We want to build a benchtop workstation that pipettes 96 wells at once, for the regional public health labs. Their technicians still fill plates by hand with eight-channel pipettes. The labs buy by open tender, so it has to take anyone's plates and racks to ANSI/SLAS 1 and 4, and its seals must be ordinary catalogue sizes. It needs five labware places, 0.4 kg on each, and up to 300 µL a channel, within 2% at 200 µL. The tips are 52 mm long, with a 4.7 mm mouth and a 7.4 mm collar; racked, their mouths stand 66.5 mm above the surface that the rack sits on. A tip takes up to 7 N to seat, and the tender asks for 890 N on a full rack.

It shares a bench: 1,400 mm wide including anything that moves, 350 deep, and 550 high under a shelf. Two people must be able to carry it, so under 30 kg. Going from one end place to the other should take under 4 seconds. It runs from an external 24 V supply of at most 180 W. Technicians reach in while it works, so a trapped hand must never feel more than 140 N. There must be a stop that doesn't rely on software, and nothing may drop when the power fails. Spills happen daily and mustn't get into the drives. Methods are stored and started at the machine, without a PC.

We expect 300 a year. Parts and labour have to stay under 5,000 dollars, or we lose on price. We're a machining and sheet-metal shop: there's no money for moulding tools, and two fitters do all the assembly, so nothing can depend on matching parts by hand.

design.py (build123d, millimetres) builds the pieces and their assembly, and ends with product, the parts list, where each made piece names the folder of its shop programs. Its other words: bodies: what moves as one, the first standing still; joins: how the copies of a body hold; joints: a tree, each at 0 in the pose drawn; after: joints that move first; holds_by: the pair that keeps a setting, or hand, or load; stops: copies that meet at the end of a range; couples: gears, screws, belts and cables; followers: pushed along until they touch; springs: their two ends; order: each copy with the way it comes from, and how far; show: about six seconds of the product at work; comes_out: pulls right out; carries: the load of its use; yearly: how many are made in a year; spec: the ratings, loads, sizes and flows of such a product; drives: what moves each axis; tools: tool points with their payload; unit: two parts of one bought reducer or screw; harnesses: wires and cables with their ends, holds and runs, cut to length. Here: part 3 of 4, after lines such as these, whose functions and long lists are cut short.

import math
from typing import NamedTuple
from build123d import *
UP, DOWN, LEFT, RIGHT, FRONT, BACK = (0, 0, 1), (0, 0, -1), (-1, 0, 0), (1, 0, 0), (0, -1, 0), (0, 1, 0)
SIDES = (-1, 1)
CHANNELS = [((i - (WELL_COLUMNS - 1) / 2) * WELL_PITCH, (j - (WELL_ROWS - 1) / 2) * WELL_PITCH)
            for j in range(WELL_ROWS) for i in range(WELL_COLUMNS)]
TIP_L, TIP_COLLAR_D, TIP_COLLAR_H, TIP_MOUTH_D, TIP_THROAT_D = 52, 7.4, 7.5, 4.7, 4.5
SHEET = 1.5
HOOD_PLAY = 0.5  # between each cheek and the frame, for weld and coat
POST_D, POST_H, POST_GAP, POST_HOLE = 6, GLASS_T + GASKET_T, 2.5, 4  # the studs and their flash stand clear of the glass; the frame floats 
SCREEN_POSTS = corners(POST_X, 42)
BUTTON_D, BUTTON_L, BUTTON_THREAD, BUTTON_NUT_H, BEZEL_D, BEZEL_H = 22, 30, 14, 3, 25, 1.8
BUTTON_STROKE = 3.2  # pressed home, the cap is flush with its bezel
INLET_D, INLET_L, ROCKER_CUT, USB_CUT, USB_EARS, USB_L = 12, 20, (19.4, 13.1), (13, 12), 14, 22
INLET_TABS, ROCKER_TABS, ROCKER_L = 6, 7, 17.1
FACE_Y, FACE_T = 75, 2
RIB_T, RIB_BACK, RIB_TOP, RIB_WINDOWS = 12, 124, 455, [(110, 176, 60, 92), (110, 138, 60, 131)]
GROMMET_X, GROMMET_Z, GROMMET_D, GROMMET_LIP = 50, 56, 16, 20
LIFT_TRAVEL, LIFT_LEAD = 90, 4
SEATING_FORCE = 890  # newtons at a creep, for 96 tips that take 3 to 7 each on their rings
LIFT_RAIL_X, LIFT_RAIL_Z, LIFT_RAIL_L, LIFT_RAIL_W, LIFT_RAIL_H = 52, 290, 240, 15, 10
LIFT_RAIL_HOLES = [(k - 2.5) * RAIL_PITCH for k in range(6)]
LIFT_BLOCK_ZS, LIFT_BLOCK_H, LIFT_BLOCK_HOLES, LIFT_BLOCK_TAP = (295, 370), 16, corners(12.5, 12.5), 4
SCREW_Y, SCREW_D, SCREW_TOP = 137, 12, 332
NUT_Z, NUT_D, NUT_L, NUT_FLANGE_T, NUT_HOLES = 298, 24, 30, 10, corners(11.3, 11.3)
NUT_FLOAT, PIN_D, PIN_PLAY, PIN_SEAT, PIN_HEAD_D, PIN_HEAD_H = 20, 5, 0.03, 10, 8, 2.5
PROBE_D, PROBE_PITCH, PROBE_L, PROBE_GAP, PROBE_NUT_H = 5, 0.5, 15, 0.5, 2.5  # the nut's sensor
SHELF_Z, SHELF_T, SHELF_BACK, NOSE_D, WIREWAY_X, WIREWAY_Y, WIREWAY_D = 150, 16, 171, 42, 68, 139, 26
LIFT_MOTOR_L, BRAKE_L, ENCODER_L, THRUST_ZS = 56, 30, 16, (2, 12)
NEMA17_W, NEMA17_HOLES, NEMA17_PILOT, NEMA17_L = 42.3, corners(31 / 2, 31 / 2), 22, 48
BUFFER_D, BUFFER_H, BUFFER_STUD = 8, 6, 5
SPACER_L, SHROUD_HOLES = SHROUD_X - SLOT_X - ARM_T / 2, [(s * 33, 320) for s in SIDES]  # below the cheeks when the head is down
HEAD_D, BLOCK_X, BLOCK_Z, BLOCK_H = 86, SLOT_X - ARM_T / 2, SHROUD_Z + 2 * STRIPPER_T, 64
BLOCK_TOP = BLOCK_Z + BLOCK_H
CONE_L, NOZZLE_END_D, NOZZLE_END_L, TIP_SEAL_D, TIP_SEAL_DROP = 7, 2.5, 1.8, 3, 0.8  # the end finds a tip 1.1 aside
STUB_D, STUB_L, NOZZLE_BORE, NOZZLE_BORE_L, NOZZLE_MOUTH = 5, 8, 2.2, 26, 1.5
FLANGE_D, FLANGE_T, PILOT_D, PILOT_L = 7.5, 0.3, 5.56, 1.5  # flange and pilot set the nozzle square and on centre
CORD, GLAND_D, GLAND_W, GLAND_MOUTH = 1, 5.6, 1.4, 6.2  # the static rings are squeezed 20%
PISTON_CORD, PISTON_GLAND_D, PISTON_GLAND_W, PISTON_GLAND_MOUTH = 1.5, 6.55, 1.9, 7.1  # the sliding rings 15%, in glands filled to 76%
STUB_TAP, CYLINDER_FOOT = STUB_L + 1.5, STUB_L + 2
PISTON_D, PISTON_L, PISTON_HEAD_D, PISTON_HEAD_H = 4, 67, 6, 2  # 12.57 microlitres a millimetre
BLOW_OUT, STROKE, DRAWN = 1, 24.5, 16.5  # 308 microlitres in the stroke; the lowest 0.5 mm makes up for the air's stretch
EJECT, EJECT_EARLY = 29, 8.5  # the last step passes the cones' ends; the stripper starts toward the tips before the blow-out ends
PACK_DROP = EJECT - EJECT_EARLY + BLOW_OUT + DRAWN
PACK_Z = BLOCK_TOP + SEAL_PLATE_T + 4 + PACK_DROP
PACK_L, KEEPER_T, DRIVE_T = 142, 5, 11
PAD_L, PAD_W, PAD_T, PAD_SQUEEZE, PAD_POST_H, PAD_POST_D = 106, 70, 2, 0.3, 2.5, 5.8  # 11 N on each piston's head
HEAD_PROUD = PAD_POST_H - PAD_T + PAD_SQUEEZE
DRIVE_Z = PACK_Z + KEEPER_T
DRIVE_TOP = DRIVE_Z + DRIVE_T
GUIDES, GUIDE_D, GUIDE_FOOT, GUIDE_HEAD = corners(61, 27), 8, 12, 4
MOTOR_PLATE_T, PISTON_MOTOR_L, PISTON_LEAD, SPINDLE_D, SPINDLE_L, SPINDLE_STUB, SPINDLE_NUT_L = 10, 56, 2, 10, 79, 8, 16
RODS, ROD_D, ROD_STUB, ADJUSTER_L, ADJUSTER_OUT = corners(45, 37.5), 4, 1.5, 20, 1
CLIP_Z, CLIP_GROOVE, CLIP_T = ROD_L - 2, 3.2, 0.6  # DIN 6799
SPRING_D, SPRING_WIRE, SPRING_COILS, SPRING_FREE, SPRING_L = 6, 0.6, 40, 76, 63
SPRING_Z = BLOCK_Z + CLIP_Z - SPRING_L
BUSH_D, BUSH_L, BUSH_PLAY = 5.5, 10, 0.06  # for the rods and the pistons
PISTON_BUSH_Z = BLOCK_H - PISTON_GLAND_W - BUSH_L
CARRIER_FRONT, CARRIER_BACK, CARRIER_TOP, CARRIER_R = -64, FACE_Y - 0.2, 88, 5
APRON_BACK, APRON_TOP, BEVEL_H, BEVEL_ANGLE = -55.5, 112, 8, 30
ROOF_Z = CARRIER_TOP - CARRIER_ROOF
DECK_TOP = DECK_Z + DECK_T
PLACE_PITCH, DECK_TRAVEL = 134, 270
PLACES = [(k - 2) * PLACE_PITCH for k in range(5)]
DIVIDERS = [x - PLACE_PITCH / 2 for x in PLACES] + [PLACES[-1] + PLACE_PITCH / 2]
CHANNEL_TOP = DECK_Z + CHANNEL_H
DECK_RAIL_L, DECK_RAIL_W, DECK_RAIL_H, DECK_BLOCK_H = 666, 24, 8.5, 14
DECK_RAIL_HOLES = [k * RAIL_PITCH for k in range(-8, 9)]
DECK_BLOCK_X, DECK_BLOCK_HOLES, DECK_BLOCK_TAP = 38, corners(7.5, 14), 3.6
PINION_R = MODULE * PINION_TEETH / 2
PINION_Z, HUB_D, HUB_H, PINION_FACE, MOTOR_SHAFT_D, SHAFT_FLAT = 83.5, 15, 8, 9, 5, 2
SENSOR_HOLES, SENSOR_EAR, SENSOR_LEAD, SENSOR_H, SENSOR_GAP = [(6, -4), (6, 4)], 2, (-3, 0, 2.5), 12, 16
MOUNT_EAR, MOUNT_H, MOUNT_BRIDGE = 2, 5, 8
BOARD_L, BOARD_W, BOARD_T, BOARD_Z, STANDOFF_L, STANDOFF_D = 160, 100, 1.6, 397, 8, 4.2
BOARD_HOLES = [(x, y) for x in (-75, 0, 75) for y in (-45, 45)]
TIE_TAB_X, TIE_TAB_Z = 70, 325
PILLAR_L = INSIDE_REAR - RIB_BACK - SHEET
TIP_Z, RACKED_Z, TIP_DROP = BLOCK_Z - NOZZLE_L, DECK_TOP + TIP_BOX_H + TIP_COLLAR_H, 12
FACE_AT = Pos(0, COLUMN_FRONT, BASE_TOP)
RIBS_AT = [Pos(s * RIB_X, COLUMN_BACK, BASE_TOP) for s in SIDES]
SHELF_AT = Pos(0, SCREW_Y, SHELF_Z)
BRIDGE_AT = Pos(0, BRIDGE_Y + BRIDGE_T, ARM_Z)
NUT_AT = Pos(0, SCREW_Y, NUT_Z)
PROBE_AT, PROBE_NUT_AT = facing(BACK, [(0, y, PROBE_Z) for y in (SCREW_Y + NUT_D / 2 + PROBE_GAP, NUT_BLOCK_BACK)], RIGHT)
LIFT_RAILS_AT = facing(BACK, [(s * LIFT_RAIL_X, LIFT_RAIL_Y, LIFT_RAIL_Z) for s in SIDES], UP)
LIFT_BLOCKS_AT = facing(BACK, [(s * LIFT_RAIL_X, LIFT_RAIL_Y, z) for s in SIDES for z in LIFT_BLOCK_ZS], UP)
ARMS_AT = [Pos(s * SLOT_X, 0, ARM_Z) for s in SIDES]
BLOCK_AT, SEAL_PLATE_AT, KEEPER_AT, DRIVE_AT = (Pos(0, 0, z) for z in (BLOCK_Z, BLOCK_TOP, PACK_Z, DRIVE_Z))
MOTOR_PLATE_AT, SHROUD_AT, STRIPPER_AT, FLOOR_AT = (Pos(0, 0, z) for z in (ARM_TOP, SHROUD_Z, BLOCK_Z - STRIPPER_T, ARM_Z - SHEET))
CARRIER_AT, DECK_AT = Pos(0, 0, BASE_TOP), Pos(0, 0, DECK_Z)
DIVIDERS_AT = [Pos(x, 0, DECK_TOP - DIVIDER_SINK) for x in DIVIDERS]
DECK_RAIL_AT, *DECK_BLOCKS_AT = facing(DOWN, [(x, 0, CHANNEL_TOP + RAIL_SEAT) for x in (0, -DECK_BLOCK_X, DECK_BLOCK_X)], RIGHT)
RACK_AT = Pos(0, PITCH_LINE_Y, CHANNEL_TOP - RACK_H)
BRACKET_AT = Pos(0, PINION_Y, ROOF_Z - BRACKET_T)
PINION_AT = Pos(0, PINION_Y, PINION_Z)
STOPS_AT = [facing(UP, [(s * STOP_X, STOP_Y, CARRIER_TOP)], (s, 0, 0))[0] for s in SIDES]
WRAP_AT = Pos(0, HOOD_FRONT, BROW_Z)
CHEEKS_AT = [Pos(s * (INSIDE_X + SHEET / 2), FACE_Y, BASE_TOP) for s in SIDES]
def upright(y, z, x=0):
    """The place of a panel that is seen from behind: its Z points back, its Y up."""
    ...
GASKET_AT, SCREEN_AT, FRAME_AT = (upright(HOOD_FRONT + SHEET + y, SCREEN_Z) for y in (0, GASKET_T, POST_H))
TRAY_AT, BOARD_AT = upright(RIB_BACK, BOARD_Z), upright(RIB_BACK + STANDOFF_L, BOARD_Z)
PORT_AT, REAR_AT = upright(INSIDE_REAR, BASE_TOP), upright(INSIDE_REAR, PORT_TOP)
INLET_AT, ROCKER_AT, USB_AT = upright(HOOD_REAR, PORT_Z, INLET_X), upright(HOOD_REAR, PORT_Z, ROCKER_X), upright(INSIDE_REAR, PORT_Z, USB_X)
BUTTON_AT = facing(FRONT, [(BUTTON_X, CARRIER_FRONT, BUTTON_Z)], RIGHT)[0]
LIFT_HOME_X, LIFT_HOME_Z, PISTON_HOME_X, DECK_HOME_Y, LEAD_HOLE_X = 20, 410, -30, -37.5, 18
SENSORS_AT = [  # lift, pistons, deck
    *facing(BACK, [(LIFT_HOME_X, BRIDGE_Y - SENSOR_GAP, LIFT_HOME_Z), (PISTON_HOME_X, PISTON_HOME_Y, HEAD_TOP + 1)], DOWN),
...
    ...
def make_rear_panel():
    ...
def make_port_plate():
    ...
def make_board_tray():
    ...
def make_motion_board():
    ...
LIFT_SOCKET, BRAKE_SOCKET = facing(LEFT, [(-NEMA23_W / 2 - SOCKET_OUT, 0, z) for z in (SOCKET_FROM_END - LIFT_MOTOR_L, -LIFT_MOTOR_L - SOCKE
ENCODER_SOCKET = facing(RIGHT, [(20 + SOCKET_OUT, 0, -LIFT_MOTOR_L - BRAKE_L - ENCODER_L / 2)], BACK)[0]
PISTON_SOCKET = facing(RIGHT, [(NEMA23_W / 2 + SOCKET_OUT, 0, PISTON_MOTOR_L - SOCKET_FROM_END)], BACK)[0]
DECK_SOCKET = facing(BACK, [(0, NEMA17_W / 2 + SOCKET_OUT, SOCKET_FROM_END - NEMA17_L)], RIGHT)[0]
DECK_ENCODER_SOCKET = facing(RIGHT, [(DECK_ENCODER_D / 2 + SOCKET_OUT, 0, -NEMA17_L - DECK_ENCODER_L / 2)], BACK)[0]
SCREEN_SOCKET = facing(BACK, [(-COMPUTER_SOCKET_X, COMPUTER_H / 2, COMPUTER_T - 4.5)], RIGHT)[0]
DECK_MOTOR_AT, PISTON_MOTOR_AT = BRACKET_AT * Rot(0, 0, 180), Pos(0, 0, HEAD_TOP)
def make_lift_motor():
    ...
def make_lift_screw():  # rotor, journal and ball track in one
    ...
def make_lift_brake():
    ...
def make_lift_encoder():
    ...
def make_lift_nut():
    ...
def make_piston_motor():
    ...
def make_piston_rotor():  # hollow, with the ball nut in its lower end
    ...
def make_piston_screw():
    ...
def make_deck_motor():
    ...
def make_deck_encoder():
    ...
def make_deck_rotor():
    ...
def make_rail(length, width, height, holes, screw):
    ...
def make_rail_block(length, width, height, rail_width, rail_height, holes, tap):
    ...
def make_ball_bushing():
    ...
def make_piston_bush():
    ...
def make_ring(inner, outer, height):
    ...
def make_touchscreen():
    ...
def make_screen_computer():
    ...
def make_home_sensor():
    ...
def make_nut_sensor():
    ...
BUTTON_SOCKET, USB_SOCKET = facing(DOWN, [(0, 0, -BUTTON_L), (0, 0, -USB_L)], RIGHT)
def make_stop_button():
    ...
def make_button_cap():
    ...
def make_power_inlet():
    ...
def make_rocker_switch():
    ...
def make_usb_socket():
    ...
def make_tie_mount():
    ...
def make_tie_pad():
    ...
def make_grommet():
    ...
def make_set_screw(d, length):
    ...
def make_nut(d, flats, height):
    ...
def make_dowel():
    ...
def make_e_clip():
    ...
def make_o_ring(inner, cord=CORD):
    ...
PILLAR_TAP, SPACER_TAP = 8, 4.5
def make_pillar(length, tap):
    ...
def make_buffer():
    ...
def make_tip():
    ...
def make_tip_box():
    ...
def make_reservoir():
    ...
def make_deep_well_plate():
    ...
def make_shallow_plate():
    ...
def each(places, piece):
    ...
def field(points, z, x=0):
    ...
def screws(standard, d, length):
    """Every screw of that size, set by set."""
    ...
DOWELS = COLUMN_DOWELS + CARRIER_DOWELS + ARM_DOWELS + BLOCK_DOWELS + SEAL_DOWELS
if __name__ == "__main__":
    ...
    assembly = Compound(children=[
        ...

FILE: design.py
        FACE_AT * make_column_face(),  # Column face-1
        *each(RIBS_AT, make_column_rib()),  # Column rib
        *each([upright(FACE_Y, GROMMET_Z, s * GROMMET_X) for s in SIDES], make_grommet()),  # Grommet

        *each(LIFT_RAILS_AT, make_rail(LIFT_RAIL_L, LIFT_RAIL_W, LIFT_RAIL_H, LIFT_RAIL_HOLES, 3)),  # Lift rail
        *each(LIFT_BLOCKS_AT, make_rail_block(58.8, 32, LIFT_BLOCK_H, LIFT_RAIL_W, LIFT_RAIL_H, LIFT_BLOCK_HOLES, LIFT_BLOCK_TAP)),  # Lift block
        SHELF_AT * make_motor_shelf(),  # Motor shelf-1
        SHELF_AT * make_lift_motor(),  # Lift motor-1
        SHELF_AT * make_lift_brake(),  # Lift brake-1
        SHELF_AT * make_lift_encoder(),  # Lift encoder-1
        SHELF_AT * make_lift_screw(),  # Lift screw-1
        *each([SHELF_AT * Pos(0, 0, z) for z in THRUST_ZS], make_ring(17.16, 28, 8)),  # Thrust bearing outer ring
        *each([SHELF_AT * Pos(0, 0, z) for z in THRUST_ZS], make_ring(SCREW_D, 17.1, 8)),  # Thrust bearing inner ring
        SHELF_AT * Pos(0, 0, THRUST_ZS[1] + 8) * make_ring(SCREW_D, 17, 8),  # Bearing lock nut-1
        NUT_AT * make_lift_nut(),  # Lift nut-1
        NUT_AT * make_nut_block(),  # Nut block-1
        *each(on([NUT_AT], NUT_HOLES), make_nut_pin()),  # Nut pin
        PROBE_AT * make_nut_sensor(),  # Nut sensor-1
        PROBE_NUT_AT * make_nut(PROBE_D, 8, PROBE_NUT_H),  # Sensor lock nut-1
        BRIDGE_AT * make_bridge(),  # Bridge-1
        *each(ARMS_AT, make_lift_arm()),  # Lift arm

        BLOCK_AT * make_cylinder_block(),  # Cylinder block-1
        *each(field(CHANNELS, BLOCK_Z), make_nozzle()),  # Nozzle
        *each(field(CHANNELS, BLOCK_Z + PILOT_L + GLAND_W / 2), make_o_ring(PISTON_D)),  # Root seal
        *each(field(CHANNELS, TIP_Z - TIP_SEAL_DROP - GLAND_W / 2), make_o_ring(TIP_SEAL_D)),  # Tip seal
        *each(field(CHANNELS, BLOCK_Z + PISTON_BUSH_Z), make_piston_bush()),  # Piston bush
        *each(field(CHANNELS, BLOCK_TOP - PISTON_GLAND_W / 2), make_o_ring(PISTON_D, PISTON_CORD)),  # Piston seal
        SEAL_PLATE_AT * make_seal_retainer(),  # Seal retainer-1
        *each(field(GUIDES, BLOCK_TOP - GUIDE_FOOT), make_guide_shaft()),  # Guide shaft
        *each(field(CHANNELS, DRIVE_Z + HEAD_PROUD), make_piston()),  # Piston
        KEEPER_AT * make_piston_retainer(),  # Piston retainer-1
        DRIVE_AT * Pos(0, 0, PAD_POST_H - PAD_T) * make_piston_pad(),  # Piston pad-1
        DRIVE_AT * make_drive_plate(),  # Drive plate-1
        *each(field(GUIDES, DRIVE_TOP), make_ball_bushing()),  # Ball bushing
        *each(field(RODS, PACK_Z - ADJUSTER_OUT + ADJUSTER_L), make_set_screw(4, ADJUSTER_L)),  # Adjuster
        *each(field(RODS, DRIVE_TOP), make_nut(4, 7, 2)),  # Adjuster nut
        MOTOR_PLATE_AT * make_motor_plate(),  # Motor plate-1
        PISTON_MOTOR_AT * make_piston_motor(),  # Piston motor-1
        PISTON_MOTOR_AT * make_piston_rotor(),  # Piston rotor-1
        Pos(0, 0, DRIVE_TOP) * make_piston_screw(),  # Piston screw-1
        Pos(0, 0, DRIVE_TOP) * make_nut(6, 10, 5.2),  # Jam nut-1
        STRIPPER_AT * make_stripper(),  # Stripper-1
        SHROUD_AT * make_step_plate(),  # Step plate-1
        *each(field(RODS, BLOCK_Z), make_ejector_rod()),  # Ejector rod
        *each(field(RODS, BLOCK_Z), make_ring(ROD_D + BUSH_PLAY, BUSH_D, BUSH_L)),  # Rod bush
        *each(field(RODS, SPRING_Z), make_ejector_spring()),  # Ejector spring
        *each(field(RODS, BLOCK_Z + CLIP_Z), make_e_clip()),  # E-clip
        *each(SPACERS.places, make_pillar(SPACER_L, SPACER_TAP)),  # Shroud spacer
        SHROUD_AT * make_shroud(),  # Shroud-1
        FLOOR_AT * make_head_floor(),  # Head floor-1

        CARRIER_AT * make_carrier(),  # Carrier-1
        DECK_AT * make_deck(),  # Deck-1
        *each(DIVIDERS_AT, make_divider()),  # Divider
        DECK_RAIL_AT * make_rail(DECK_RAIL_L, DECK_RAIL_W, DECK_RAIL_H, DECK_RAIL_HOLES, 4),  # Deck rail-1
        *each(DECK_BLOCKS_AT, make_rail_block(46.1, 40, DECK_BLOCK_H, DECK_RAIL_W, DECK_RAIL_H, DECK_BLOCK_HOLES, DECK_BLOCK_TAP)),  # Deck block
        RACK_AT * make_rack(),  # Rack-1
        PINION_AT * make_pinion(),  # Pinion-1
        PINION_AT * Pos(SHAFT_FLAT + 5, 0, HUB_H / 2) * Rot(0, 90, 0) * make_set_screw(3, 5),  # Set screw-1
        BRACKET_AT * make_motor_bracket(),  # Motor bracket-1
        DECK_MOTOR_AT * make_deck_motor(),  # Deck motor-1
        BRACKET_AT * make_deck_encoder(),  # Deck encoder-1
        BRACKET_AT * make_deck_rotor(),  # Deck rotor-1
        *each(STOPS_AT, make_stop_block()),  # Stop block
        *each(LOW_BUFFERS.places + TOP_BUFFERS.places + DECK_BUFFERS.places, make_buffer()),  # Buffer
        *each(SENSORS_AT, make_home_sensor()),  # Home sensor
        *each(FLAGS_AT, make_home_flag()),  # Home flag
        SEAT_SENSOR_AT * make_home_sensor(),  # Seat sensor-1
        SEAT_FLAG_AT * make_seat_flag(),  # Seat flag-1

        WRAP_AT * make_hood_wrap(),  # Hood wrap-1
        CHEEKS_AT[0] * make_left_cheek(),  # Left cheek-1
        CHEEKS_AT[1] * make_right_cheek(),  # Right cheek-1
        *each(on([GASKET_AT], SCREEN_POSTS), make_ring(3, POST_D, POST_H)),  # Weld standoff
        GASKET_AT * make_screen_gasket(),  # Screen gasket-1
        SCREEN_AT * make_touchscreen(),  # Touchscreen-1
        FRAME_AT * make_screen_computer(),  # Screen computer-1
        FRAME_AT * make_screen_frame(),  # Screen frame-1
        BUTTON_AT * make_stop_button(),  # Stop button-1
        BUTTON_AT * make_button_cap(),  # Button cap-1
        BUTTON_AT * Pos(0, 0, CARRIER_FRONT - APRON_BACK - BUTTON_NUT_H) * make_nut(BUTTON_D, 25, BUTTON_NUT_H),  # Button nut-1
        REAR_AT * make_rear_panel(),  # Rear panel-1
        PORT_AT * make_port_plate(),  # Port plate-1
        INLET_AT * make_power_inlet(),  # Power inlet-1
        INLET_AT * Pos(0, 0, -SHEET - 2.5) * make_nut(INLET_D, 15, 2.5),  # Inlet nut-1
        ROCKER_AT * make_rocker_switch(),  # Rocker switch-1
        USB_AT * make_usb_socket(),  # USB socket-1
        TRAY_AT * make_board_tray(),  # Board tray-1
        *each(on([TRAY_AT], BOARD_HOLES), make_ring(3, STANDOFF_D, STANDOFF_L)),  # Standoff
        BOARD_AT * make_motion_board(),  # Motion board-1
        *each(on(PILLARS.places, [(0, 0)], SHEET), make_pillar(PILLAR_L, PILLAR_TAP)),  # Pillar
        *each(MOUNTS_AT, make_tie_mount()),  # Tie mount
        *each(PADS_AT, make_tie_pad()),  # Tie pad

        *each(on(DOWELS, [(0, 0)], -DOWEL_L / 2), make_dowel()),  # Dowel
        *each(CHEEK_SCREWS.places, make_ring(3.2, 10, HOOD_PLAY)),  # Hood washer
        *screws(FLUSH, 3, 8),  # Countersunk screw M3x8
        *screws(BUTTON, 3, 5),  # Button screw M3x5
        *screws(BUTTON, 3, 6),  # Button screw M3x6
        *screws(BUTTON, 3, 8),  # Button screw M3x8
        *screws(CAP, 2.5, 8),  # Cap screw M2.5x8
        *screws(CAP, 3, 8),  # Cap screw M3x8
        *screws(CAP, 3, 10),  # Cap screw M3x10
        *screws(CAP, 3, 12),  # Cap screw M3x12
        *screws(CAP, 3, 30),  # Cap screw M3x30
        *screws(CAP, 4, 10),  # Cap screw M4x10
        *screws(CAP, 4, 12),  # Cap screw M4x12
        *screws(CAP, 5, 16),  # Cap screw M5x16
        *screws(CAP, 5, 20),  # Cap screw M5x20
        *screws(CAP, 5, 25),  # Cap screw M5x25
        *screws(CAP, 5, 45),  # Cap screw M5x45
        *screws(CAP, 6, 12),  # Cap screw M6x12
        *screws(CAP, 6, 20),  # Cap screw M6x20

        *each(field(CHANNELS, TIP_Z), make_tip()),  # Tip
        *each([Pos(x, 0, DECK_TOP) for x in PLACES[:2]], make_tip_box()),  # Tip box
        *each(field(CHANNELS, RACKED_Z, PLACES[1]), make_tip()),  # Fresh tip
        Pos(PLACES[2], 0, DECK_TOP) * make_reservoir(),  # Reservoir-1
        Pos(PLACES[3], 0, DECK_TOP) * make_deep_well_plate(),  # Deep-well plate-1
        Pos(PLACES[4], 0, DECK_TOP) * make_shallow_plate(),  # Shallow plate-1
    ])

# ---------------------------------------------------------------- product


def copies(name, last, first=1):
    return [f"{name}-{k}" for k in range(first, last + 1)]


def channels(name):
    return copies(name, len(CHANNELS))


def named(*sets):
    """The copies of these sets of screws."""
    names = []
    for wanted in sets:
        index = next(k for k, s in enumerate(SCREW_SETS) if s is wanted)
        before = sum(len(s.places) for s in SCREW_SETS[:index] if s.size == wanted.size)
        names += copies(wanted.name, before + len(wanted.places), before + 1)
    return names


def point(place, offset=(0, 0, 0)):
    return [round(v, 2) for v in (place * Pos(*offset)).position]


def way(place, direction=UP):
    return [round(v) for v in (place * Pos(*direction)).position - place.position]


def put(names, side, travel):
    return {"put": [names] if isinstance(names, str) else names, "from": side, "travel": travel}


def drive_in(*sets):
    """A step for each set of screws and each side that they come from."""
    steps = []
    for s in sets:
        sides = [tuple(way(place)) for place in s.places]
        steps += [put([n for n, own in zip(named(s), sides) if own == side], side, s.length + 8) for side in dict.fromkeys(sides)]
    return steps


def made(name, material, finish, **more):
    return {name: {"folder": name.lower().replace(" ", "_"), "material": material, "finish": finish, **more}}


def bought(name, what, material, finish, grams, **more):
    return {name: {"bought": what, "material": material, "finish": finish, "grams": grams, **more}}


def threads(d, z0, z1, points=((0, 0),), male=False, pitch=None):
    return [{"male": male, "d": d, "pitch": pitch or PITCH[d], "from": [x, y, z0], "to": [x, y, z1]} for x, y in points]


PLATE_ALLOY, SHEET_ALLOY = "aluminium 6061-T6", "aluminium 5052-H32"
SILVER, BLACK, WHITE = "aluminium", "#1c1c1e anodised", "#e6e6e6 paint"
LIFT_UNIT = "ball screw stepper motor 57 mm, 24 V 2.8 A 1.26 N m, screw 12 x 4 on a 7001 pair, nut flange drilled 5.2, with spring brake 24 V 5 W and encoder"
PISTON_UNIT = "through-type ball screw stepper motor 57 x 56 mm, 24 V 1.5 A 1.1 N m, screw 10 x 2"
DECK_UNIT = "stepper motor NEMA 17 x 48, 24 V 1.5 A 0.55 N m, with encoder of 1000 lines"
LIFT_GUIDE, DECK_GUIDE = "linear guide MGN15 x 240 with two MGN15H blocks", "linear guide MGW12 x 666 with two MGW12C blocks"
SCREEN_UNIT = "7 inch touchscreen display module with computer and Bluetooth, 5 V 5 W"
BUTTON_UNIT = "latching push button switch 22 mm, raised cap, front sealed to IP67, two normally closed contacts, 24 V 3 A"
SLOT_SENSOR = "slot photo sensor 5 V 15 mA, NPN, on when dark, with lead"
TIP_KIND = "pipette tip 300 microlitres"

PIECES = {
    **made("Base plate", PLATE_ALLOY, SILVER),
    **made("Base cover", SHEET_ALLOY, SILVER),
    **made("Outrigger", PLATE_ALLOY, SILVER),
    **made("Column plate", PLATE_ALLOY, BLACK),
    **made("Column face", SHEET_ALLOY, SILVER),
    **made("Column rib", PLATE_ALLOY, BLACK),
    **made("Motor shelf", PLATE_ALLOY, BLACK),
    **made("Bridge", PLATE_ALLOY, BLACK),
    **made("Nut block", PLATE_ALLOY, BLACK),
    **made("Nut pin", "stainless steel 303", "stainless steel"),
    **made("Lift arm", PLATE_ALLOY, BLACK),
    **made("Cylinder block", PLATE_ALLOY, SILVER, threads=threads(STUB_D, PILOT_L + GLAND_W, STUB_TAP, CHANNELS)),
    **made("Nozzle", "stainless steel 303", "stainless steel", threads=threads(STUB_D, STUB_L, PILOT_L + GLAND_W, male=True)),
    **made("Piston", "stainless steel 304", "stainless steel"),
    **made("Seal retainer", PLATE_ALLOY, SILVER),
    **made("Piston retainer", PLATE_ALLOY, SILVER),
    **made("Piston pad", "silicone", "white rubber"),
    **made("Drive plate", PLATE_ALLOY, SILVER, threads=threads(6, DRIVE_T, PAD_POST_H)),
    **made("Motor plate", PLATE_ALLOY, BLACK),
    **made("Guide shaft", "hardened shaft steel", "steel"),
    **made("Stripper", PLATE_ALLOY, SILVER),
    **made("Step plate", PLATE_ALLOY, SILVER),
    **made("Ejector rod", "stainless steel 303", "stainless steel"),
    **made("Ejector spring", "stainless steel 304", "stainless steel"),
    **made("Shroud", SHEET_ALLOY, "#9c9c9c paint"),
    **made("Head floor", SHEET_ALLOY, "#9c9c9c paint"),
    **made("Home flag", "stainless steel 304", "stainless steel"),
    **made("Seat flag", "stainless steel 304", "stainless steel"),
    **made("Carrier", PLATE_ALLOY, SILVER),
    **made("Deck", PLATE_ALLOY, SILVER),
    **made("Divider", PLATE_ALLOY, SILVER),
    **made("Rack", "steel C45", "blackened steel"),
    **made("Pinion", "steel C45", "blackened steel"),
    **made("Motor bracket", SHEET_ALLOY, SILVER),
    **made("Stop block", PLATE_ALLOY, SILVER),
    **made("Hood wrap", SHEET_ALLOY, WHITE),
    **made("Left cheek", SHEET_ALLOY, WHITE),
    **made("Right cheek", SHEET_ALLOY, WHITE),
    **made("Screen gasket", "foam", "black foam"),
    **made("Screen frame", SHEET_ALLOY, SILVER),
    **made("Rear panel", SHEET_ALLOY, WHITE),
    **made("Port plate", SHEET_ALLOY, WHITE),
    **made("Board tray", SHEET_ALLOY, SILVER),
    **made("Motion board", "FR4", "green plastic"),
    **bought("Lift motor", LIFT_UNIT, "steel", "black paint", 620),
    **bought("Lift brake", LIFT_UNIT, "steel", "zinc steel", 280),
    **bought("Lift encoder", LIFT_UNIT, "PC", "black plastic", 25),
    **bought("Lift screw", LIFT_UNIT, "steel", "steel", 380),
    **bought("Thrust bearing outer ring", LIFT_UNIT, "steel", "steel", 14),
    **bought("Thrust bearing inner ring", LIFT_UNIT, "steel", "steel", 7),
    **bought("Bearing lock nut", LIFT_UNIT, "steel", "blackened steel", 7),
    **bought("Lift nut", LIFT_UNIT, "steel", "steel", 140),
    **bought("Piston motor", PISTON_UNIT, "steel", "black paint", 500),
    **bought("Piston rotor", PISTON_UNIT, "steel", "steel", 230),
    **bought("Piston screw", PISTON_UNIT, "steel", "steel", 50, threads=threads(6, -SPINDLE_STUB, 7, male=True)),
    **bought("Deck motor", DECK_UNIT, "steel", "black paint", 275, threads=threads(3, 0, -4.5, NEMA17_HOLES)),
    **bought("Deck encoder", DECK_UNIT, "PC", "black plastic", 10),
    **bought("Deck rotor", DECK_UNIT, "steel", "steel", 90),
    **bought("Lift rail", LIFT_GUIDE, "steel", "steel", 254),
    **bought("Lift block", LIFT_GUIDE, "steel", "steel", 92, threads=threads(3, LIFT_BLOCK_H, LIFT_BLOCK_H - LIFT_BLOCK_TAP, LIFT_BLOCK_HOLES)),
    **bought("Deck rail", DECK_GUIDE, "stainless steel", "stainless steel", 990),
    **bought("Deck block", DECK_GUIDE, "stainless steel", "stainless steel", 71, threads=threads(3, DECK_BLOCK_H, DECK_BLOCK_H - DECK_BLOCK_TAP, DECK_BLOCK_HOLES)),
    **bought("Ball bushing", "flanged linear ball bushing LMH8UU", "steel", "steel", 30),
    **bought("Rod bush", "plain polymer bush 4 x 5.5 x 10", "acetal (POM)", "dark grey plastic", 0.2),
    **bought("Piston bush", "plain polymer bush 4 x 5.5 x 10, chamfered, bore E10 as fitted", "acetal (POM)", "dark grey plastic", 0.15),
    **bought("Root seal", "ORING 4x1", "rubber FKM", "black rubber", 0.02),
    **bought("Piston seal", "ORING 4x1.5", "rubber FKM", "black rubber", 0.06),  # 70 Shore A, precision grade, cord within 0.03, fitted with PFPE grease
    **bought("Tip seal", "ORING 3x1", "rubber FKM", "black rubber", 0.02),
    **bought("Foot", "tapered rubber foot 33 x 17 with steel washer", "rubber", "black rubber", 14),
    **bought("Buffer", "rubber buffer 8 x 6 with M3 stud", "rubber", "black rubber", 1, threads=threads(3, 0, -BUFFER_STUD, male=True)),
    **bought("Grommet", "rubber grommet for a 16 mm hole", "rubber", "black rubber", 1),
    **bought("Home sensor", SLOT_SENSOR, "PC", "black plastic", 3),
    **bought("Seat sensor", SLOT_SENSOR, "PC", "black plastic", 3),
    **bought("Nut sensor", "inductive proximity sensor M5 x 0.5 x 15, range 1 mm, 24 V 10 mA, NPN, normally open, with leads", "stainless steel", "stainless steel", 2,
             threads=threads(PROBE_D, 0, PROBE_L, male=True, pitch=PROBE_PITCH)),
    **bought("Touchscreen", SCREEN_UNIT, "glass", "#5b93d6 plastic", 170),
    **bought("Screen computer", SCREEN_UNIT, "FR4", "green plastic", 60),
    **bought("Stop button", BUTTON_UNIT, "stainless steel", "stainless steel", 24, threads=threads(BUTTON_D, 0, -BUTTON_THREAD, male=True, pitch=1)),
    **bought("Button cap", BUTTON_UNIT, "stainless steel", "stainless steel", 4),
    **bought("Button nut", "panel nut M22 x 1", "brass", "nickel", 4, threads=threads(BUTTON_D, 0, BUTTON_NUT_H, pitch=1)),
    **bought("Power inlet", "DC panel jack 5.5 x 2.5, 24 V 10 A", "brass", "nickel", 9, threads=threads(INLET_D, 0, -10, male=True, pitch=1)),
    **bought("Inlet nut", "panel nut M12 x 1", "brass", "nickel", 2, threads=threads(INLET_D, 0, 2.5, pitch=1)),
    **bought("USB socket", "USB-B panel socket with brass nuts", "PVC", "black plastic", 10, threads=threads(3, 0, -7, [(s * USB_EARS, 0) for s in SIDES])),
    **bought("Weld standoff", "tapped weld stud M3, 6 x 6, AlMg3", SHEET_ALLOY, SILVER, 0.4, threads=threads(3, POST_H, 0)),
    **bought("Pillar", "hexagon spacer M3 x 60, male and female", "brass", "nickel", 13,
             threads=threads(3, 0, -PILLARS.length, male=True) + threads(3, PILLAR_L, PILLAR_L - PILLAR_TAP)),
    **bought("Shroud spacer", "hexagon spacer M3 x 6, male and female", "brass", "nickel", 1.4,
             threads=threads(3, 0, -SPACERS.length, male=True) + threads(3, SPACER_L, SPACER_L - SPACER_TAP)),
    **bought("Tie mount", "screw-on cable tie mount", "PA6", "white plastic", 0.5),
    **bought("Tie pad", "self-adhesive cable tie mount 19 x 19", "PA6", "white plastic", 1),
    "Rocker switch": {"bought": "SWITCH rocker"},
    "Standoff": {"bought": f"STANDOFF M3x{STANDOFF_L}"},
    "Dowel": {"bought": f"ISO2338 {DOWEL_D}x{DOWEL_L}"},
    "Adjuster": {"bought": f"ISO4026 M4x{ADJUSTER_L}"},
    "Adjuster nut": {"bought": "ISO4035 M4"},
    "Sensor lock nut": {"bought": f"ISO4035 M{PROBE_D}x{PROBE_PITCH}"},
    "Jam nut": {"bought": "ISO4032 M6"},
    "Set screw": {"bought": "ISO4026 M3x5"},
    "E-clip": {"bought": f"DIN6799 {CLIP_GROOVE}"},
    **{s.name: {"bought": s.size} for s in SCREW_SETS if s.standard != FLUSH},
    **bought(CHEEK_SCREWS.name, "countersunk cross-head screw M3 x 8, ISO 7046", "stainless steel", "stainless steel", 0.5,
             threads=threads(3, -SHEET, -CHEEK_SCREWS.length, male=True)),
    **bought("Hood washer", "self-adhesive nylon washer 3.2 x 10 x 0.5", "PA6", "white plastic", 0.05),
    **bought("Tip", TIP_KIND, "PP", "clear #3fb0d8", 0.35, prop=True),
    **bought("Fresh tip", TIP_KIND + ", racked", "PP", "clear", 0.35, prop=True),
    **bought("Tip box", "rack for 96 tips, SLAS footprint", "PP", "#262626 plastic", 85, prop=True),
    **bought("Reservoir", "single-well reagent reservoir, SLAS footprint", "PP", "clear #2fa8e8", 50, prop=True),
    **bought("Deep-well plate", "96 deep-well plate 2.2 mL", "PP", "clear", 90, prop=True),
    **bought("Shallow plate", "96 round-well plate 0.5 mL", "PP", "clear", 45, prop=True),
}

LIFT_ROTOR = ["Lift screw-1", *copies("Thrust bearing inner ring", 2), "Bearing lock nut-1"]
LIFT_STATOR = ["Lift motor-1", "Lift brake-1", "Lift encoder-1", *copies("Thrust bearing outer ring", 2)]
LABWARE = [*copies("Tip box", 2), "Reservoir-1", "Deep-well plate-1", "Shallow plate-1"]

BODIES = {
    "frame": ["Base plate-1"],
    "button cap": ["Button cap-1"],
    "lift nut": ["Lift nut-1"],
    "head": ["Bridge-1", "Nut block-1", *copies("Nut pin", 4), "Nut sensor-1", "Sensor lock nut-1", "Tie mount-13", "Seat flag-1",
             *channels("Piston bush"), *copies("Lift block", 4), *copies("Lift arm", 2), "Cylinder block-1",
             *channels("Nozzle"), *channels("Root seal"), *channels("Tip seal"), *channels("Piston seal"), "Seal retainer-1",
             *copies("Guide shaft", 4), *copies("Rod bush", 4), "Motor plate-1", "Piston motor-1",
             "Shroud-1", *copies("Shroud spacer", 4), "Head floor-1", "Home flag-1", "Home sensor-2", "Tie mount-9",
             *copies("Buffer", 4, 3), *copies("Dowel", 12, 5),
             *named(NUT_SCREWS, NUT_BLOCK_SCREWS, BRIDGE_SCREWS, ARM_SCREWS, BLOCK_SCREWS, SEAL_SCREWS, MOTOR_PLATE_SCREWS, GUIDE_SCREWS,
                    PISTON_MOTOR_SCREWS, SHROUD_SCREWS, FLOOR_SCREWS, FLAG_SCREWS[0], FLAG_SCREWS[3], SENSOR_SCREWS[1], HEAD_MOUNT_SCREW, NUT_MOUNT_SCREW)],
    "lift rotor": LIFT_ROTOR,
    "piston pack": ["Drive plate-1", "Piston retainer-1", "Piston pad-1", *channels("Piston"), *copies("Ball bushing", 4), *copies("Adjuster", 4),
                    *copies("Adjuster nut", 4), "Piston screw-1", "Jam nut-1", "Home flag-2", *named(KEEPER_SCREWS, BUSHING_SCREWS, FLAG_SCREWS[1])],
    "piston rotor": ["Piston rotor-1"],
    "stripper": ["Stripper-1", "Step plate-1", *copies("Ejector rod", 4), *copies("E-clip", 4), *copies("Ejector spring", 4), *named(STRIPPER_SCREWS)],
    "tips": channels("Tip"),
    "deck": ["Deck-1", *copies("Divider", len(DIVIDERS)), "Deck rail-1", "Rack-1", "Home flag-3", *LABWARE, *channels("Fresh tip"),
             *named(DIVIDER_SCREWS, DECK_RAIL_SCREWS, RACK_SCREWS, FLAG_SCREWS[2])],
    "pinion": ["Pinion-1", "Deck rotor-1", "Set screw-1"],
}

# The blocks are rolled aside to reach the screws of their rails
LOW_RAIL_SCREWS = [name for name, place in zip(named(LIFT_RAIL_SCREWS), LIFT_RAIL_SCREWS.places) if place.position.Z < LIFT_RAIL_Z]

ORDER = [
    {"put": ["Base plate-1"]},
    put(copies("Foot", 4), DOWN, 20), *drive_in(FOOT_SCREWS),
    put(copies("Outrigger", 2), UP, 20), *drive_in(OUTRIGGER_SCREWS),
    put(copies("Foot", 6, 5), DOWN, 20), *drive_in(OUTRIGGER_FOOT_SCREWS),
    put(copies("Dowel", 4, 3), UP, 15),
    put(copies("Tie mount", 6, 5) + copies("Tie mount", 11, 10), UP, 15), *drive_in(BASE_MOUNT_SCREWS),
    {"group": "column", "steps": [{"put": ["Column plate-1"]}, put(copies("Dowel", 2), DOWN, 15)]},
    put("@column", UP, 30), *drive_in(COLUMN_SCREWS),
    put(copies("Column rib", 2), BACK, 110), *drive_in(RIB_SCREWS, HEEL_SCREWS),
    put(["Lift rail-1", *copies("Lift block", 2)], BACK, 110),
    put(["Lift rail-2", *copies("Lift block", 4, 3)], BACK, 110),
    put(LOW_RAIL_SCREWS, BACK, 20) | {"aside": {name: [0, 0, 12] for name in copies("Lift block", 4)}},
    put([n for n in named(LIFT_RAIL_SCREWS) if n not in LOW_RAIL_SCREWS], BACK, 20) | {"aside": {name: [0, 0, -95] for name in copies("Lift block", 4)}},
    put(["Home sensor-1", "Seat sensor-1", "Tie mount-12"], BACK, 40), *drive_in(SENSOR_SCREWS[0], SENSOR_SCREWS[3], SEAT_MOUNT_SCREW),
    {"group": "bridge", "steps": [{"put": ["Bridge-1"]}, put(["Home flag-1", "Seat flag-1"], FRONT, 15), *drive_in(FLAG_SCREWS[0], FLAG_SCREWS[3])]},
    put("@bridge", BACK, 100), *drive_in(BRIDGE_SCREWS),
    {"group": "lift drive", "steps": [
        {"put": [*LIFT_STATOR, *LIFT_ROTOR, "Lift nut-1"]},
        put("Motor shelf-1", UP, 200), *drive_in(LIFT_MOTOR_SCREWS), put(copies("Buffer", 2), UP, 15),
        put("Nut block-1", UP, 50), put(copies("Nut pin", 4), DOWN, 45), *drive_in(NUT_SCREWS),  # pins greased, screws with thread locker
        put("Nut sensor-1", BACK, 15), put("Sensor lock nut-1", BACK, 15),  # screwed in until it touches, and one turn back
        put("Tie mount-13", RIGHT, 15), *drive_in(NUT_MOUNT_SCREW)]},
    put("@lift drive", BACK, 120), *drive_in(NUT_BLOCK_SCREWS, SHELF_SCREWS),  # the shelf last, with the bridge run down
    put(copies("Tie mount", 4), BACK, 15), *drive_in(RIB_MOUNT_SCREWS),
    {"group": "face", "steps": [{"put": ["Column face-1"]}, put(copies("Grommet", 2), FRONT, 15)]},
    put("@face", FRONT, 15), *drive_in(FACE_SCREWS),
    put("Tie mount-8", FRONT, 15), *drive_in(COLUMN_MOUNT_SCREW),
    {"group": "head", "steps": [
        {"put": ["Cylinder block-1"]},
        put(copies("Rod bush", 4), DOWN, 15), put(copies("Dowel", 8, 7), LEFT, 15), put(copies("Dowel", 10, 9), RIGHT, 15),
        put(channels("Piston bush"), UP, 15), put(copies("Dowel", 12, 11), UP, 15),
        *[{"group": group, "steps": [{"put": [nozzle]}, put(root, UP, 8), put(tip, DOWN, 8)]}
          for group, nozzle, root, tip in zip(*map(channels, ("sealed nozzle", "Nozzle", "Root seal", "Tip seal")))],
        put(channels("@sealed nozzle"), DOWN, 12),  # rings greased; screwed home with a socket and thread locker
        put(channels("Piston seal"), UP, 5), put("Seal retainer-1", UP, 10), *drive_in(SEAL_SCREWS),
        put(copies("Ejector rod", 4), UP, 70), put(copies("Ejector spring", 4), UP, 70), put(copies("E-clip", 4), LEFT, 10),
        put("Stripper-1", DOWN, 35), put("Step plate-1", DOWN, 35), *drive_in(STRIPPER_SCREWS),  # with thread locker
        put(copies("Guide shaft", 4), UP, 20),
        {"group": "piston pack", "steps": [
            {"put": ["Piston retainer-1"]},
            put(channels("Piston"), UP, 66), put("Piston pad-1", UP, 10), put("Drive plate-1", UP, 15), *drive_in(KEEPER_SCREWS),
            put(copies("Ball bushing", 4), UP, 25), *drive_in(BUSHING_SCREWS),
            put(copies("Adjuster", 4), UP, 25), put(copies("Adjuster nut", 4), UP, 10),
            put("Home flag-2", BACK, 15), *drive_in(FLAG_SCREWS[1])]},
        put("@piston pack", UP, 100),  # run down, its screws are eased and tightened again, so that each head settles over its bush
        *[{"group": f"arm {k}", "steps": [
            {"put": [f"Lift arm-{k}"]}, put(f"Dowel-{4 + k}", BACK, 15), put(copies("Shroud spacer", 2 * k, 2 * k - 1), side, 15)]}
          for k, side in enumerate((LEFT, RIGHT), 1)],
        put("@arm 1", LEFT, 20), put("@arm 2", RIGHT, 20), *drive_in(BLOCK_SCREWS),  # tightened with both rear faces on a surface plate
        put("Motor plate-1", UP, 20), *drive_in(MOTOR_PLATE_SCREWS, GUIDE_SCREWS),
        {"group": "piston drive", "steps": [{"put": ["Piston motor-1", "Piston rotor-1", "Piston screw-1"]}, put("Jam nut-1", DOWN, 20)]},
        put("@piston drive", UP, 45), *drive_in(PISTON_MOTOR_SCREWS),
        put(["Home sensor-2", "Tie mount-9"], UP, 25), *drive_in(SENSOR_SCREWS[1], HEAD_MOUNT_SCREW),
        put(copies("Buffer", 4, 3), UP, 15),
        put("Head floor-1", DOWN, 35), *drive_in(FLOOR_SCREWS)]},
    put("@head", FRONT, 60), *drive_in(ARM_SCREWS),
    put("Shroud-1", FRONT, 125), *drive_in(SHROUD_SCREWS),
    {"group": "controller", "steps": [
        {"put": ["Board tray-1"]}, put(copies("Standoff", len(BOARD_HOLES)), FRONT, 12), put("Motion board-1", BACK, 15), *drive_in(BOARD_SCREWS)]},
    put("@controller", BACK, 70), *drive_in(TRAY_SCREWS), put(copies("Pillar", 4), BACK, 15),
    {"group": "ports", "steps": [
        {"put": ["Port plate-1"]},
        put(["Power inlet-1", "Rocker switch-1"], BACK, 25), put("Inlet nut-1", FRONT, 25), put("USB socket-1", FRONT, 15), *drive_in(USB_SCREWS)]},
    put("@ports", BACK, 35), *drive_in(PORT_SCREWS),
    {"group": "deck unit", "steps": [
        {"put": ["Deck-1"]},
        put(copies("Divider", len(DIVIDERS)), UP, 15), *drive_in(DIVIDER_SCREWS),
        put(["Deck rail-1", *copies("Deck block", 2)], DOWN, 30),
        put(named(DECK_RAIL_SCREWS)[:9], DOWN, 20) | {"aside": {name: [70, 0, 0] for name in copies("Deck block", 2)}},
        put(named(DECK_RAIL_SCREWS)[9:], DOWN, 20) | {"aside": {name: [-70, 0, 0] for name in copies("Deck block", 2)}},
        put("Rack-1", DOWN, 20), *drive_in(RACK_SCREWS),
        put("Home flag-3", DOWN, 20), *drive_in(FLAG_SCREWS[2]),
        {"group": "carrier", "steps": [
            {"put": ["Carrier-1"]},
            put(["Stop button-1", "Button cap-1"], FRONT, 35), put("Button nut-1", BACK, 25),
            put(copies("Stop block", 2), UP, 30), *drive_in(STOP_SCREWS), put("Buffer-5", LEFT, 15), put("Buffer-6", RIGHT, 15),
            put("Home sensor-3", UP, 35), *drive_in(SENSOR_SCREWS[2]),
            put("Tie mount-7", DOWN, 50), *drive_in(CARRIER_MOUNT_SCREW)]},
        put("@carrier", DOWN, 40), *drive_in(DECK_BLOCK_SCREWS),
        {"group": "deck drive", "steps": [
            {"put": ["Deck motor-1", "Deck encoder-1", "Deck rotor-1"]},
            put("Motor bracket-1", UP, 30), *drive_in(DECK_MOTOR_SCREWS), put("Pinion-1", UP, 25), put("Set screw-1", RIGHT, 12)]},  # with thread locker
        put("@deck drive", DOWN, 75), *drive_in(BRACKET_SCREWS)]},
    {"put": ["@deck unit"], "path": [[0, 0, 16], [0, -160, 0]]}, *drive_in(CARRIER_SCREWS),
    put("Base cover-1", DOWN, 12), *drive_in(COVER_SCREWS),
    {"group": "hood", "steps": [
        {"put": ["Hood wrap-1"]},
        put(copies("Weld standoff", 4), BACK, 15), put("Left cheek-1", LEFT, 15), put("Right cheek-1", RIGHT, 15),
        put("Screen gasket-1", BACK, 20), put(["Touchscreen-1", "Screen computer-1"], BACK, 20),
        put("Screen frame-1", BACK, 20), *drive_in(FRAME_SCREWS), put(copies("Tie pad", 2), DOWN, 15)]},
    put(copies("Hood washer", 2), LEFT, 10), put(copies("Hood washer", 4, 3), RIGHT, 10),
    put("@hood", UP, 460), *drive_in(CHEEK_SCREWS, NAPE_SCREWS),
    put("Rear panel-1", BACK, 15), *drive_in(REAR_SCREWS),
    put(channels("Tip"), DOWN, 10),
    {"put": LABWARE, "path": [[0, 0, 10], [0, -120, 0]]},
    put(channels("Fresh tip"), UP, 50),
]


def header(ref, **more):
    return {"board": "Motion board-1", "ref": ref, **more}


def plug(copy, kind, place, **more):
    return {"on": copy, "by": kind, "at": point(place), "out": way(place), "row": way(place, RIGHT), **more}


def tabs(copy, kind, place, pitch, depth):
    return {"on": copy, "by": kind, "at": point(place, (0, 0, -depth)), "out": way(place, DOWN), "row": way(place, RIGHT), "pitch": pitch}


def sensor_lead(copy, place):
    return {"on": copy, "by": "lead", "at": point(place, SENSOR_LEAD), "out": way(place, LEFT), "row": way(place, BACK), "pitch": 1.1}


def tie(k, bundle):
    return {"tie": f"Tie mount-{k}", "at": point(MOUNTS_AT[k - 1], (MOUNT_BRIDGE, 0, MOUNT_H + bundle / 2)), "along": way(MOUNTS_AT[k - 1], RIGHT)}


def phases(axis, board, motor, size, amps, pins=(1, 2, 3, 4)):
    return [[f"{axis}_{phase}", f"{board}.{pin}", f"{motor}.{k}", f"{size} {colour}", amps]
            for k, (phase, pin, colour) in enumerate(zip(("A2", "A1", "B1", "B2"), pins, ("green", "black", "red", "blue")), 1)]


def signals(a, b, *nets, size="AWG26", supply="+5V_AUX", amps=0.03, skip=0):
    return [[net, f"{a}.{k + skip}", f"{b}.{k}", f"{size} {colour}", amps if k < 3 else 0.01]
            for k, (net, colour) in enumerate(zip((supply, "GND", *nets), ("red", "black", "yellow", "white")), 1)]


INLINE_AT = [70, 130, 78]
LIFT_HOME_LEAD, PISTON_HOME_LEAD, DECK_HOME_LEAD = map(sensor_lead, copies("Home sensor", 3), SENSORS_AT)

# Supply and drives
#   24 V, 3.5 A fuse: desk adaptor, inlet, rocker switch, J1 (Power harness)
#   STOP_FEED, 24 V behind the 0.5 A fuse F3: to the stop button's two contacts on J2 (Signals harness); the MCU compares them
#   COIL, 24 V: from the first contact, for relay K1 and the brake; VM, 24 V: from K1 through the soft start Q2
#   PERMIT, 24 V: from the second contact; without it the latch U12 disables all drivers and drops the brake, until the run is resumed on the screen
#   5 V, 3 A: LM2596, for the screen and, behind a 0.5 A resettable fuse, for encoders and sensors; 3.3 V, 0.8 A: AMS1117, for the logic
#   Lift motor 0.7 A, and 2.8 A only in the seat sensor's window: U3, J3; deck motor 1.5 A: U4, J4; lift brake 0.2 A: Q1, J6 (Power harness)
#   Piston motor 1.5 A, with stall detection: U5, J5; piston home sensor, on a screened lead: J10 (Head harness, in a hanging loop)
#   Lift encoder: J8; deck encoder: J13; USB: J7; deck home sensor: J9 (Signals harness); lift home and seat sensors: J11; screen 1 A: J12 (their own leads)
#   Nut sensor, 24 V: J14 (its own loop); outside the seat sensor's window, gates U10 and U11 pass downward steps only while it sees the nut
HARNESSES = [
    {"name": "Power", "after": "@ports",
     "ends": {"J1": header("J1"), "J3": header("J3", keyed="branch length and label"), "J4": header("J4", keyed="branch length and label"), "J6": header("J6"),
              "inlet": tabs("Power inlet-1", "solder", INLET_AT, INLET_TABS, INLET_L),
              "rocker": tabs("Rocker switch-1", "spade 4.8", ROCKER_AT, ROCKER_TABS, ROCKER_L),
              "lift": plug("Lift motor-1", "JST XH 4", SHELF_AT * LIFT_SOCKET), "brake": plug("Lift brake-1", "JST XH 2", SHELF_AT * BRAKE_SOCKET),
              "deck": plug("Deck motor-1", "JST PH 4", DECK_MOTOR_AT * DECK_SOCKET, after="@deck unit")},
     "holds": {"fan": {"at": [-80, 152, 335], "along": [-0.5, -0.5, -0.7]}, "high": tie(2, 7.5), "low": tie(1, 7.5),
               "fork": {"at": [-WIREWAY_X, 140, 130], "along": DOWN}, "port": {"at": [-64, 140, 82], "along": DOWN}, "base": tie(5, 3.6), "room": tie(11, 3.6)},
     "runs": [["J1", 42, "fan"], ["J3", 68, [-52, 164, 352], "fan"], ["J4", 95, [-40, 170, 350], "fan"], ["J6", 120, [-25, 174, 346], "fan"],
              {"via": ["fan", 45, "high", 71, "low", 110, [-WIREWAY_X, WIREWAY_Y, SHELF_Z + SHELF_T], "fork"], "cover": "braid"},
              ["fork", 50, "lift"], ["fork", 68, "brake"], ["fork", 50, "port"], ["port", 48, "inlet"], ["port", 44, "rocker"],
              ["fork", 115, [-74, 128, 60], "base", 100, [-GROMMET_X, FACE_Y, GROMMET_Z], "room", 110, "deck"]],
     "wires": [["DC", "inlet.1", "rocker.2", "AWG18 red", 3.5], ["VIN", "rocker.1", "J1.1", "AWG18 red", 3.5], ["GND", "inlet.2", "J1.2", "AWG18 black", 3.5],
               *phases("LIFT", "J3", "lift", "AWG22", 2.8, (2, 1, 4, 3)), *phases("DECK", "J4", "deck", "AWG24", 1.5),
               ["COIL", "J6.1", "brake.1", "AWG24 orange", 0.2], ["BRAKE", "J6.2", "brake.2", "AWG24 grey", 0.2]]},
    {"name": "Signals", "after": "@ports",
     "ends": {"J2": header("J2"), "J7": header("J7"), "J9": header("J9"),
              "J8": header("J8"), "J13": header("J13"),
              "button": plug("Stop button-1", "JST XH 4", BUTTON_AT * BUTTON_SOCKET, after="@deck unit"),
              "usb": plug("USB socket-1", "JST GH 5", USB_AT * USB_SOCKET),
              "encoder": plug("Lift encoder-1", "JST PH 4", SHELF_AT * ENCODER_SOCKET, keyed="branch length and label"),
              "counter": plug("Deck encoder-1", "JST PH 4", BRACKET_AT * DECK_ENCODER_SOCKET, keyed="branch length and label", after="@deck unit"),
              "home": {"by": "JST SM 3", "at": INLINE_AT, "out": UP, "row": RIGHT, "mates": "Deck home.plug", "after": "@deck unit"}},
     "holds": {"fan": {"at": [84, 150, 324], "along": [0.3, -0.7, -0.6]}, "high": tie(4, 7), "low": tie(3, 7),
               "fork": {"at": [60, 138, 132], "along": DOWN}, "base": tie(10, 4.7)},
     "runs": [["J7", 72, [66, 166, 352], "fan"], ["J8", 85, [56, 170, 348], "fan"], ["J9", 98, [48, 172, 345], "fan"], ["J2", 108, [42, 174, 344], "fan"],
              ["J13", 60, "fan"],
              {"via": ["fan", 34, "high", 71, "low", 110, [WIREWAY_X, WIREWAY_Y, SHELF_Z + SHELF_T], "fork"], "cover": "braid"},
              ["fork", 95, "usb"], {"via": ["fork", 95, "encoder"], "cover": "twisted"}, ["fork", 45, "home"],
              ["fork", 115, [48, 132, 60], "base"],
              {"via": ["base", 125, [GROMMET_X - 3, FACE_Y, GROMMET_Z], "counter"], "cover": "twisted"},
              ["base", 155, [GROMMET_X - 1.5, FACE_Y, GROMMET_Z - 3.5], "button"]],
     "wires": [["STOP_FEED", "J2.1", "button.1", "AWG24 red", 0.25], ["COIL", "J2.2", "button.2", "AWG24 orange", 0.25],
               ["STOP_FEED", "J2.4", "button.3", "AWG24 brown", 0.01], ["PERMIT", "J2.5", "button.4", "AWG24 violet", 0.01],
               *signals("J8", "encoder", "ENC_A", "ENC_B"), *signals("J13", "counter", "DECK_ENC_A", "DECK_ENC_B"), *signals("J9", "home", "DECK_HOME")],
     "cables": [{"kind": "USB cable", "d": 3, "from": "J7", "to": "usb",
                 "cores": [["USB_DP", "1", "3", "green", 0.01], ["USB_DM", "2", "2", "white", 0.01], ["GND", "3", "4", "black", 0.01]]}]},
    {"name": "Deck home", "after": "@deck unit",
     "ends": {"sensor": DECK_HOME_LEAD, "plug": {"by": "JST SM 3", "at": INLINE_AT, "out": DOWN, "row": RIGHT, "mates": "Signals.home"}},
     "holds": {"roof": tie(7, 2.2), "base": tie(6, 2.2)},
     "runs": [["sensor", 95, [LEAD_HOLE_X, DECK_HOME_Y, ROOF_Z], "roof", 125, [GROMMET_X, FACE_Y, GROMMET_Z], "base", 44, "plug"]],
     "wires": signals("sensor", "plug", "DECK_HOME")},
    {"name": "Head", "after": "@controller",
     "ends": {"J5": header("J5"), "J10": header("J10"), "motor": plug("Piston motor-1", "JST XH 4", PISTON_MOTOR_AT * PISTON_SOCKET), "sensor": PISTON_HOME_LEAD},
     "holds": {"fan": {"at": [-10, 126, 472], "along": FRONT}, "column": tie(8, 6.2), "head": tie(9, 6.2), "fork": {"at": [60, 51, 424], "along": UP, "body": "head"}},
     "runs": [["J5", 76, "fan"], ["J10", 76, [4, 163, 457], "fan"], {"via": ["fan", 96, "column", 241, [25, 59, 309], "head", 20.2, "fork"], "cover": "braid"},
              {"via": ["fork", 88, "motor"], "cover": "twisted"}, ["fork", 138, [15, 46, 464], "sensor"]],
     "wires": phases("PISTON", "J5", "motor", "AWG22 flex", 1.5, (4, 3, 2, 1)),
     "cables": [{"kind": "3x0.08 screened robot cable", "d": 3.5, "from": "J10", "to": "sensor",  # the screen's drain wire is grounded on pin 4
                 "cores": [["+5V_AUX", "1", "1", "red", 0.03], ["GND", "2", "2", "black", 0.03], ["PISTON_HOME", "3", "3", "yellow", 0.01], ["GND", "4", "4", "screen", 0]]}]},
    {"name": "Lift home", "after": "@controller",
     "ends": {"J11": header("J11"), "sensor": LIFT_HOME_LEAD, "seat": sensor_lead("Seat sensor-1", SEAT_SENSOR_AT)},
     "holds": {"fork": {"at": [16, 98, 444], "along": UP}, "column": tie(12, 2.2)},
     "runs": [["J11", 96, [24, 130, 464], "fork", 34, "sensor"], ["fork", 38, "column", 82, "seat"]],
     "wires": [*signals("J11", "sensor", "LIFT_HOME"), *signals("J11", "seat", "SEAT_WINDOW", skip=3)]},
    {"name": "Nut", "after": "@controller",
     "ends": {"J14": header("J14"), "sensor": {"on": "Nut sensor-1", "by": "lead", "at": point(PROBE_AT, (0, 0, PROBE_L)), "out": BACK, "row": RIGHT, "pitch": 1.1}},
     "holds": {"tray": {"tie": "Board tray-1", "at": [TIE_TAB_X, RIB_BACK + SHEET + 1.4, TIE_TAB_Z], "along": DOWN}, "block": tie(13, 2.8)},
     "runs": [["J14", 60, [TIE_TAB_X, 150, 350], "tray"], {"via": ["tray", 180, [53, 136, 235], "block"], "cover": "braid"}, ["block", 72, [24, 168, 327], "sensor"]],
     "wires": signals("J14", "sensor", "NUT_HOME", size="AWG26 flex", supply="STOP_FEED", amps=0.01)},
    {"name": "Screen", "after": "Tie pad-2",
     "ends": {"J12": header("J12", after="@hood"), "screen": plug("Screen computer-1", "JST XH 4", FRAME_AT * SCREEN_SOCKET)},
     "holds": {f"pad{k}": {"tie": f"Tie pad-{k}", "at": point(place, (0, 0, MOUNT_H + 2)), "along": BACK} for k, place in enumerate(PADS_AT, 1)},
     "runs": [{"via": ["J12", 100, [61, 162, 456], "pad2", 127, "pad1", 105, "screen"], "cover": "twisted"}],
     "wires": signals("J12", "screen", "SCREEN_TX", "SCREEN_RX", size="AWG22", supply="+5V", amps=1)},
]

product = {
    "name": "96-channel pipetting workstation",
    "yearly": 300,
    "pieces": PIECES,
    "bodies": BODIES,
    "joins": [
        *[[name, "Hood wrap-1", "weld"] for name in ("Left cheek-1", "Right cheek-1")],  # TIG corner seams, dressed flush
        *[[name, "Hood wrap-1", "weld"] for name in copies("Weld standoff", 4)],  # capacitor-discharge stud welds
        *[[name, "Hood wrap-1", "glue"] for name in ("Screen gasket-1", *copies("Tie pad", 2))],
        *[[name, f"Column rib-{k // 2 + 1}", "glue"] for k, name in enumerate(copies("Hood washer", 4))],
        *[[name, "Board tray-1", "press"] for name in copies("Standoff", len(BOARD_HOLES))],  # self-clinching
        # The dowels are a light drive fit, m6 in H7, and only locate; the screws carry the load
        *[[name, "Column plate-1", "press"] for name in copies("Dowel", 2)],
        *[[name, "Base plate-1", "press"] for name in copies("Dowel", 4, 3)],
        *[[name, arm, "press"] for name, arm in zip(copies("Dowel", 6, 5), copies("Lift arm", 2))],
        *[[name, "Cylinder block-1", "press"] for name in copies("Dowel", 12, 7)],
        # The bushes are sold oversize for an H7 bore, and are pressed home on a shoulder; drawn as fitted
        *[[name, "Cylinder block-1", "press"] for name in copies("Rod bush", 4) + channels("Piston bush")],
        ["Rocker switch-1", "Port plate-1", "snap"],  # by its own spring barbs
        *[[name, "Deck-1", "rests"] for name in LABWARE],
        *[[name, "Tip box-2", "rests"] for name in channels("Fresh tip")],
    ],

    "joints": [
        {"name": "deck", "type": "slide", "on": "frame", "moves": "deck", "at": [0, 0, CHANNEL_TOP], "axis": RIGHT, "range": [-DECK_TRAVEL, DECK_TRAVEL]},
        # The lift's last 12 mm serve short tips; the controller stops above the labware's floor, and at 80 beside a tip rack
        {"name": "lift", "type": "slide", "on": "frame", "moves": "lift nut", "at": point(NUT_AT), "axis": UP, "range": [-LIFT_TRAVEL, 0]},
        # Whatever lies under the head lifts it off the nut; it falls back by its weight
        {"name": "float", "type": "slide", "on": "lift nut", "moves": "head", "at": point(NUT_AT), "axis": UP, "range": [0, NUT_FLOAT],
         "after": {"lift": -LIFT_TRAVEL / 2}, "holds_by": "load"},
        {"name": "pistons", "type": "slide", "on": "head", "moves": "piston pack", "at": [0, 0, DRIVE_TOP], "axis": UP, "range": [-PACK_DROP, STROKE - DRAWN]},
        {"name": "stripper", "type": "slide", "on": "head", "moves": "stripper", "at": [0, 0, BLOCK_Z], "axis": UP, "range": [-EJECT, 0]},
        {"name": "tips", "type": "slide", "on": "head", "moves": "tips", "at": [*CHANNELS[0], TIP_Z], "axis": DOWN, "range": [0, TIP_DROP],
         "comes_out": True, "holds_by": ["Tip seal-1", "Tip-1"]},
        {"name": "stop button", "type": "slide", "on": "frame", "moves": "button cap", "at": point(BUTTON_AT), "axis": BACK, "range": [0, BUTTON_STROKE]},
        {"name": "pinion", "type": "hinge", "on": "frame", "moves": "pinion", "at": point(PINION_AT), "axis": UP},
        {"name": "lift rotor", "type": "hinge", "on": "frame", "moves": "lift rotor", "at": point(SHELF_AT), "axis": UP},
        {"name": "piston rotor", "type": "hinge", "on": "head", "moves": "piston rotor", "at": point(PISTON_MOTOR_AT), "axis": UP},
    ],
    "couples": [
        {"follows": "pinion", "drive": "deck", "ratio": -math.degrees(1 / PINION_R), "between": ["Pinion-1", "Rack-1"]},
        {"follows": "lift rotor", "drive": "lift", "ratio": -360 / LIFT_LEAD, "between": ["Lift screw-1", "Lift nut-1"], "unit": True},
        {"follows": "piston rotor", "drive": "pistons", "ratio": -360 / PISTON_LEAD, "between": ["Piston rotor-1", "Piston screw-1"], "unit": True},
    ],
    "followers": [{"joint": "stripper", "between": ["Ejector rod-1", "Adjuster-1"], "toward": 1}],
    "stops": [{"joint": "stripper", "at": 0, "between": ["Stripper-1", "Cylinder block-1"]},
              {"joint": "float", "at": 0, "between": ["Nut block-1", "Lift nut-1"]},
              {"joint": "float", "at": NUT_FLOAT, "between": ["Nut pin-1", "Lift nut-1"]}],
    "springs": [{"copy": name, "from": ["head", [x, y, SPRING_Z]], "to": ["stripper", [x, y, SPRING_Z + SPRING_L]]}
                for name, (x, y) in zip(copies("Ejector spring", 4), RODS)],
    "drives": [
        {"joint": "deck", "by": ["Deck motor-1", "Deck rotor-1"], "rated": 30, "peak": 40, "speed": 200},  # 0.33 and 0.44 N m, in closed loop
        # 0.63 and 1.06 N m at a creep; the full speed is for travel under the head's own weight
        {"joint": "lift", "by": ["Lift motor-1", "Lift screw-1"], "rated": SEATING_FORCE, "peak": 1500, "speed": 40, "brake": True},
        # The piston rings drag 230 N at 0.19 N a millimetre, and up to 690 N for a moment after standing; the pack is already moving when it strips.
        # Stripping, at a creep, takes 560 N: that drag, a third of the seating force and 30 N for the springs
        {"joint": "pistons", "by": ["Piston motor-1", "Piston rotor-1"], "rated": 900, "peak": 1500, "speed": 20},  # 0.32 and 0.53 N m
    ],
    "tools": [{"on": "Cylinder block-1", "at": [0, 0, TIP_Z - TIP_L], "payload_kg": 0.1},
              {"on": "Deck-1", "at": [0, 0, DECK_TOP], "payload_kg": 2}],
    "carries": [{"on": ["Deck-1"], "newtons": 20}],
    "order": ORDER,
    "harnesses": HARNESSES,
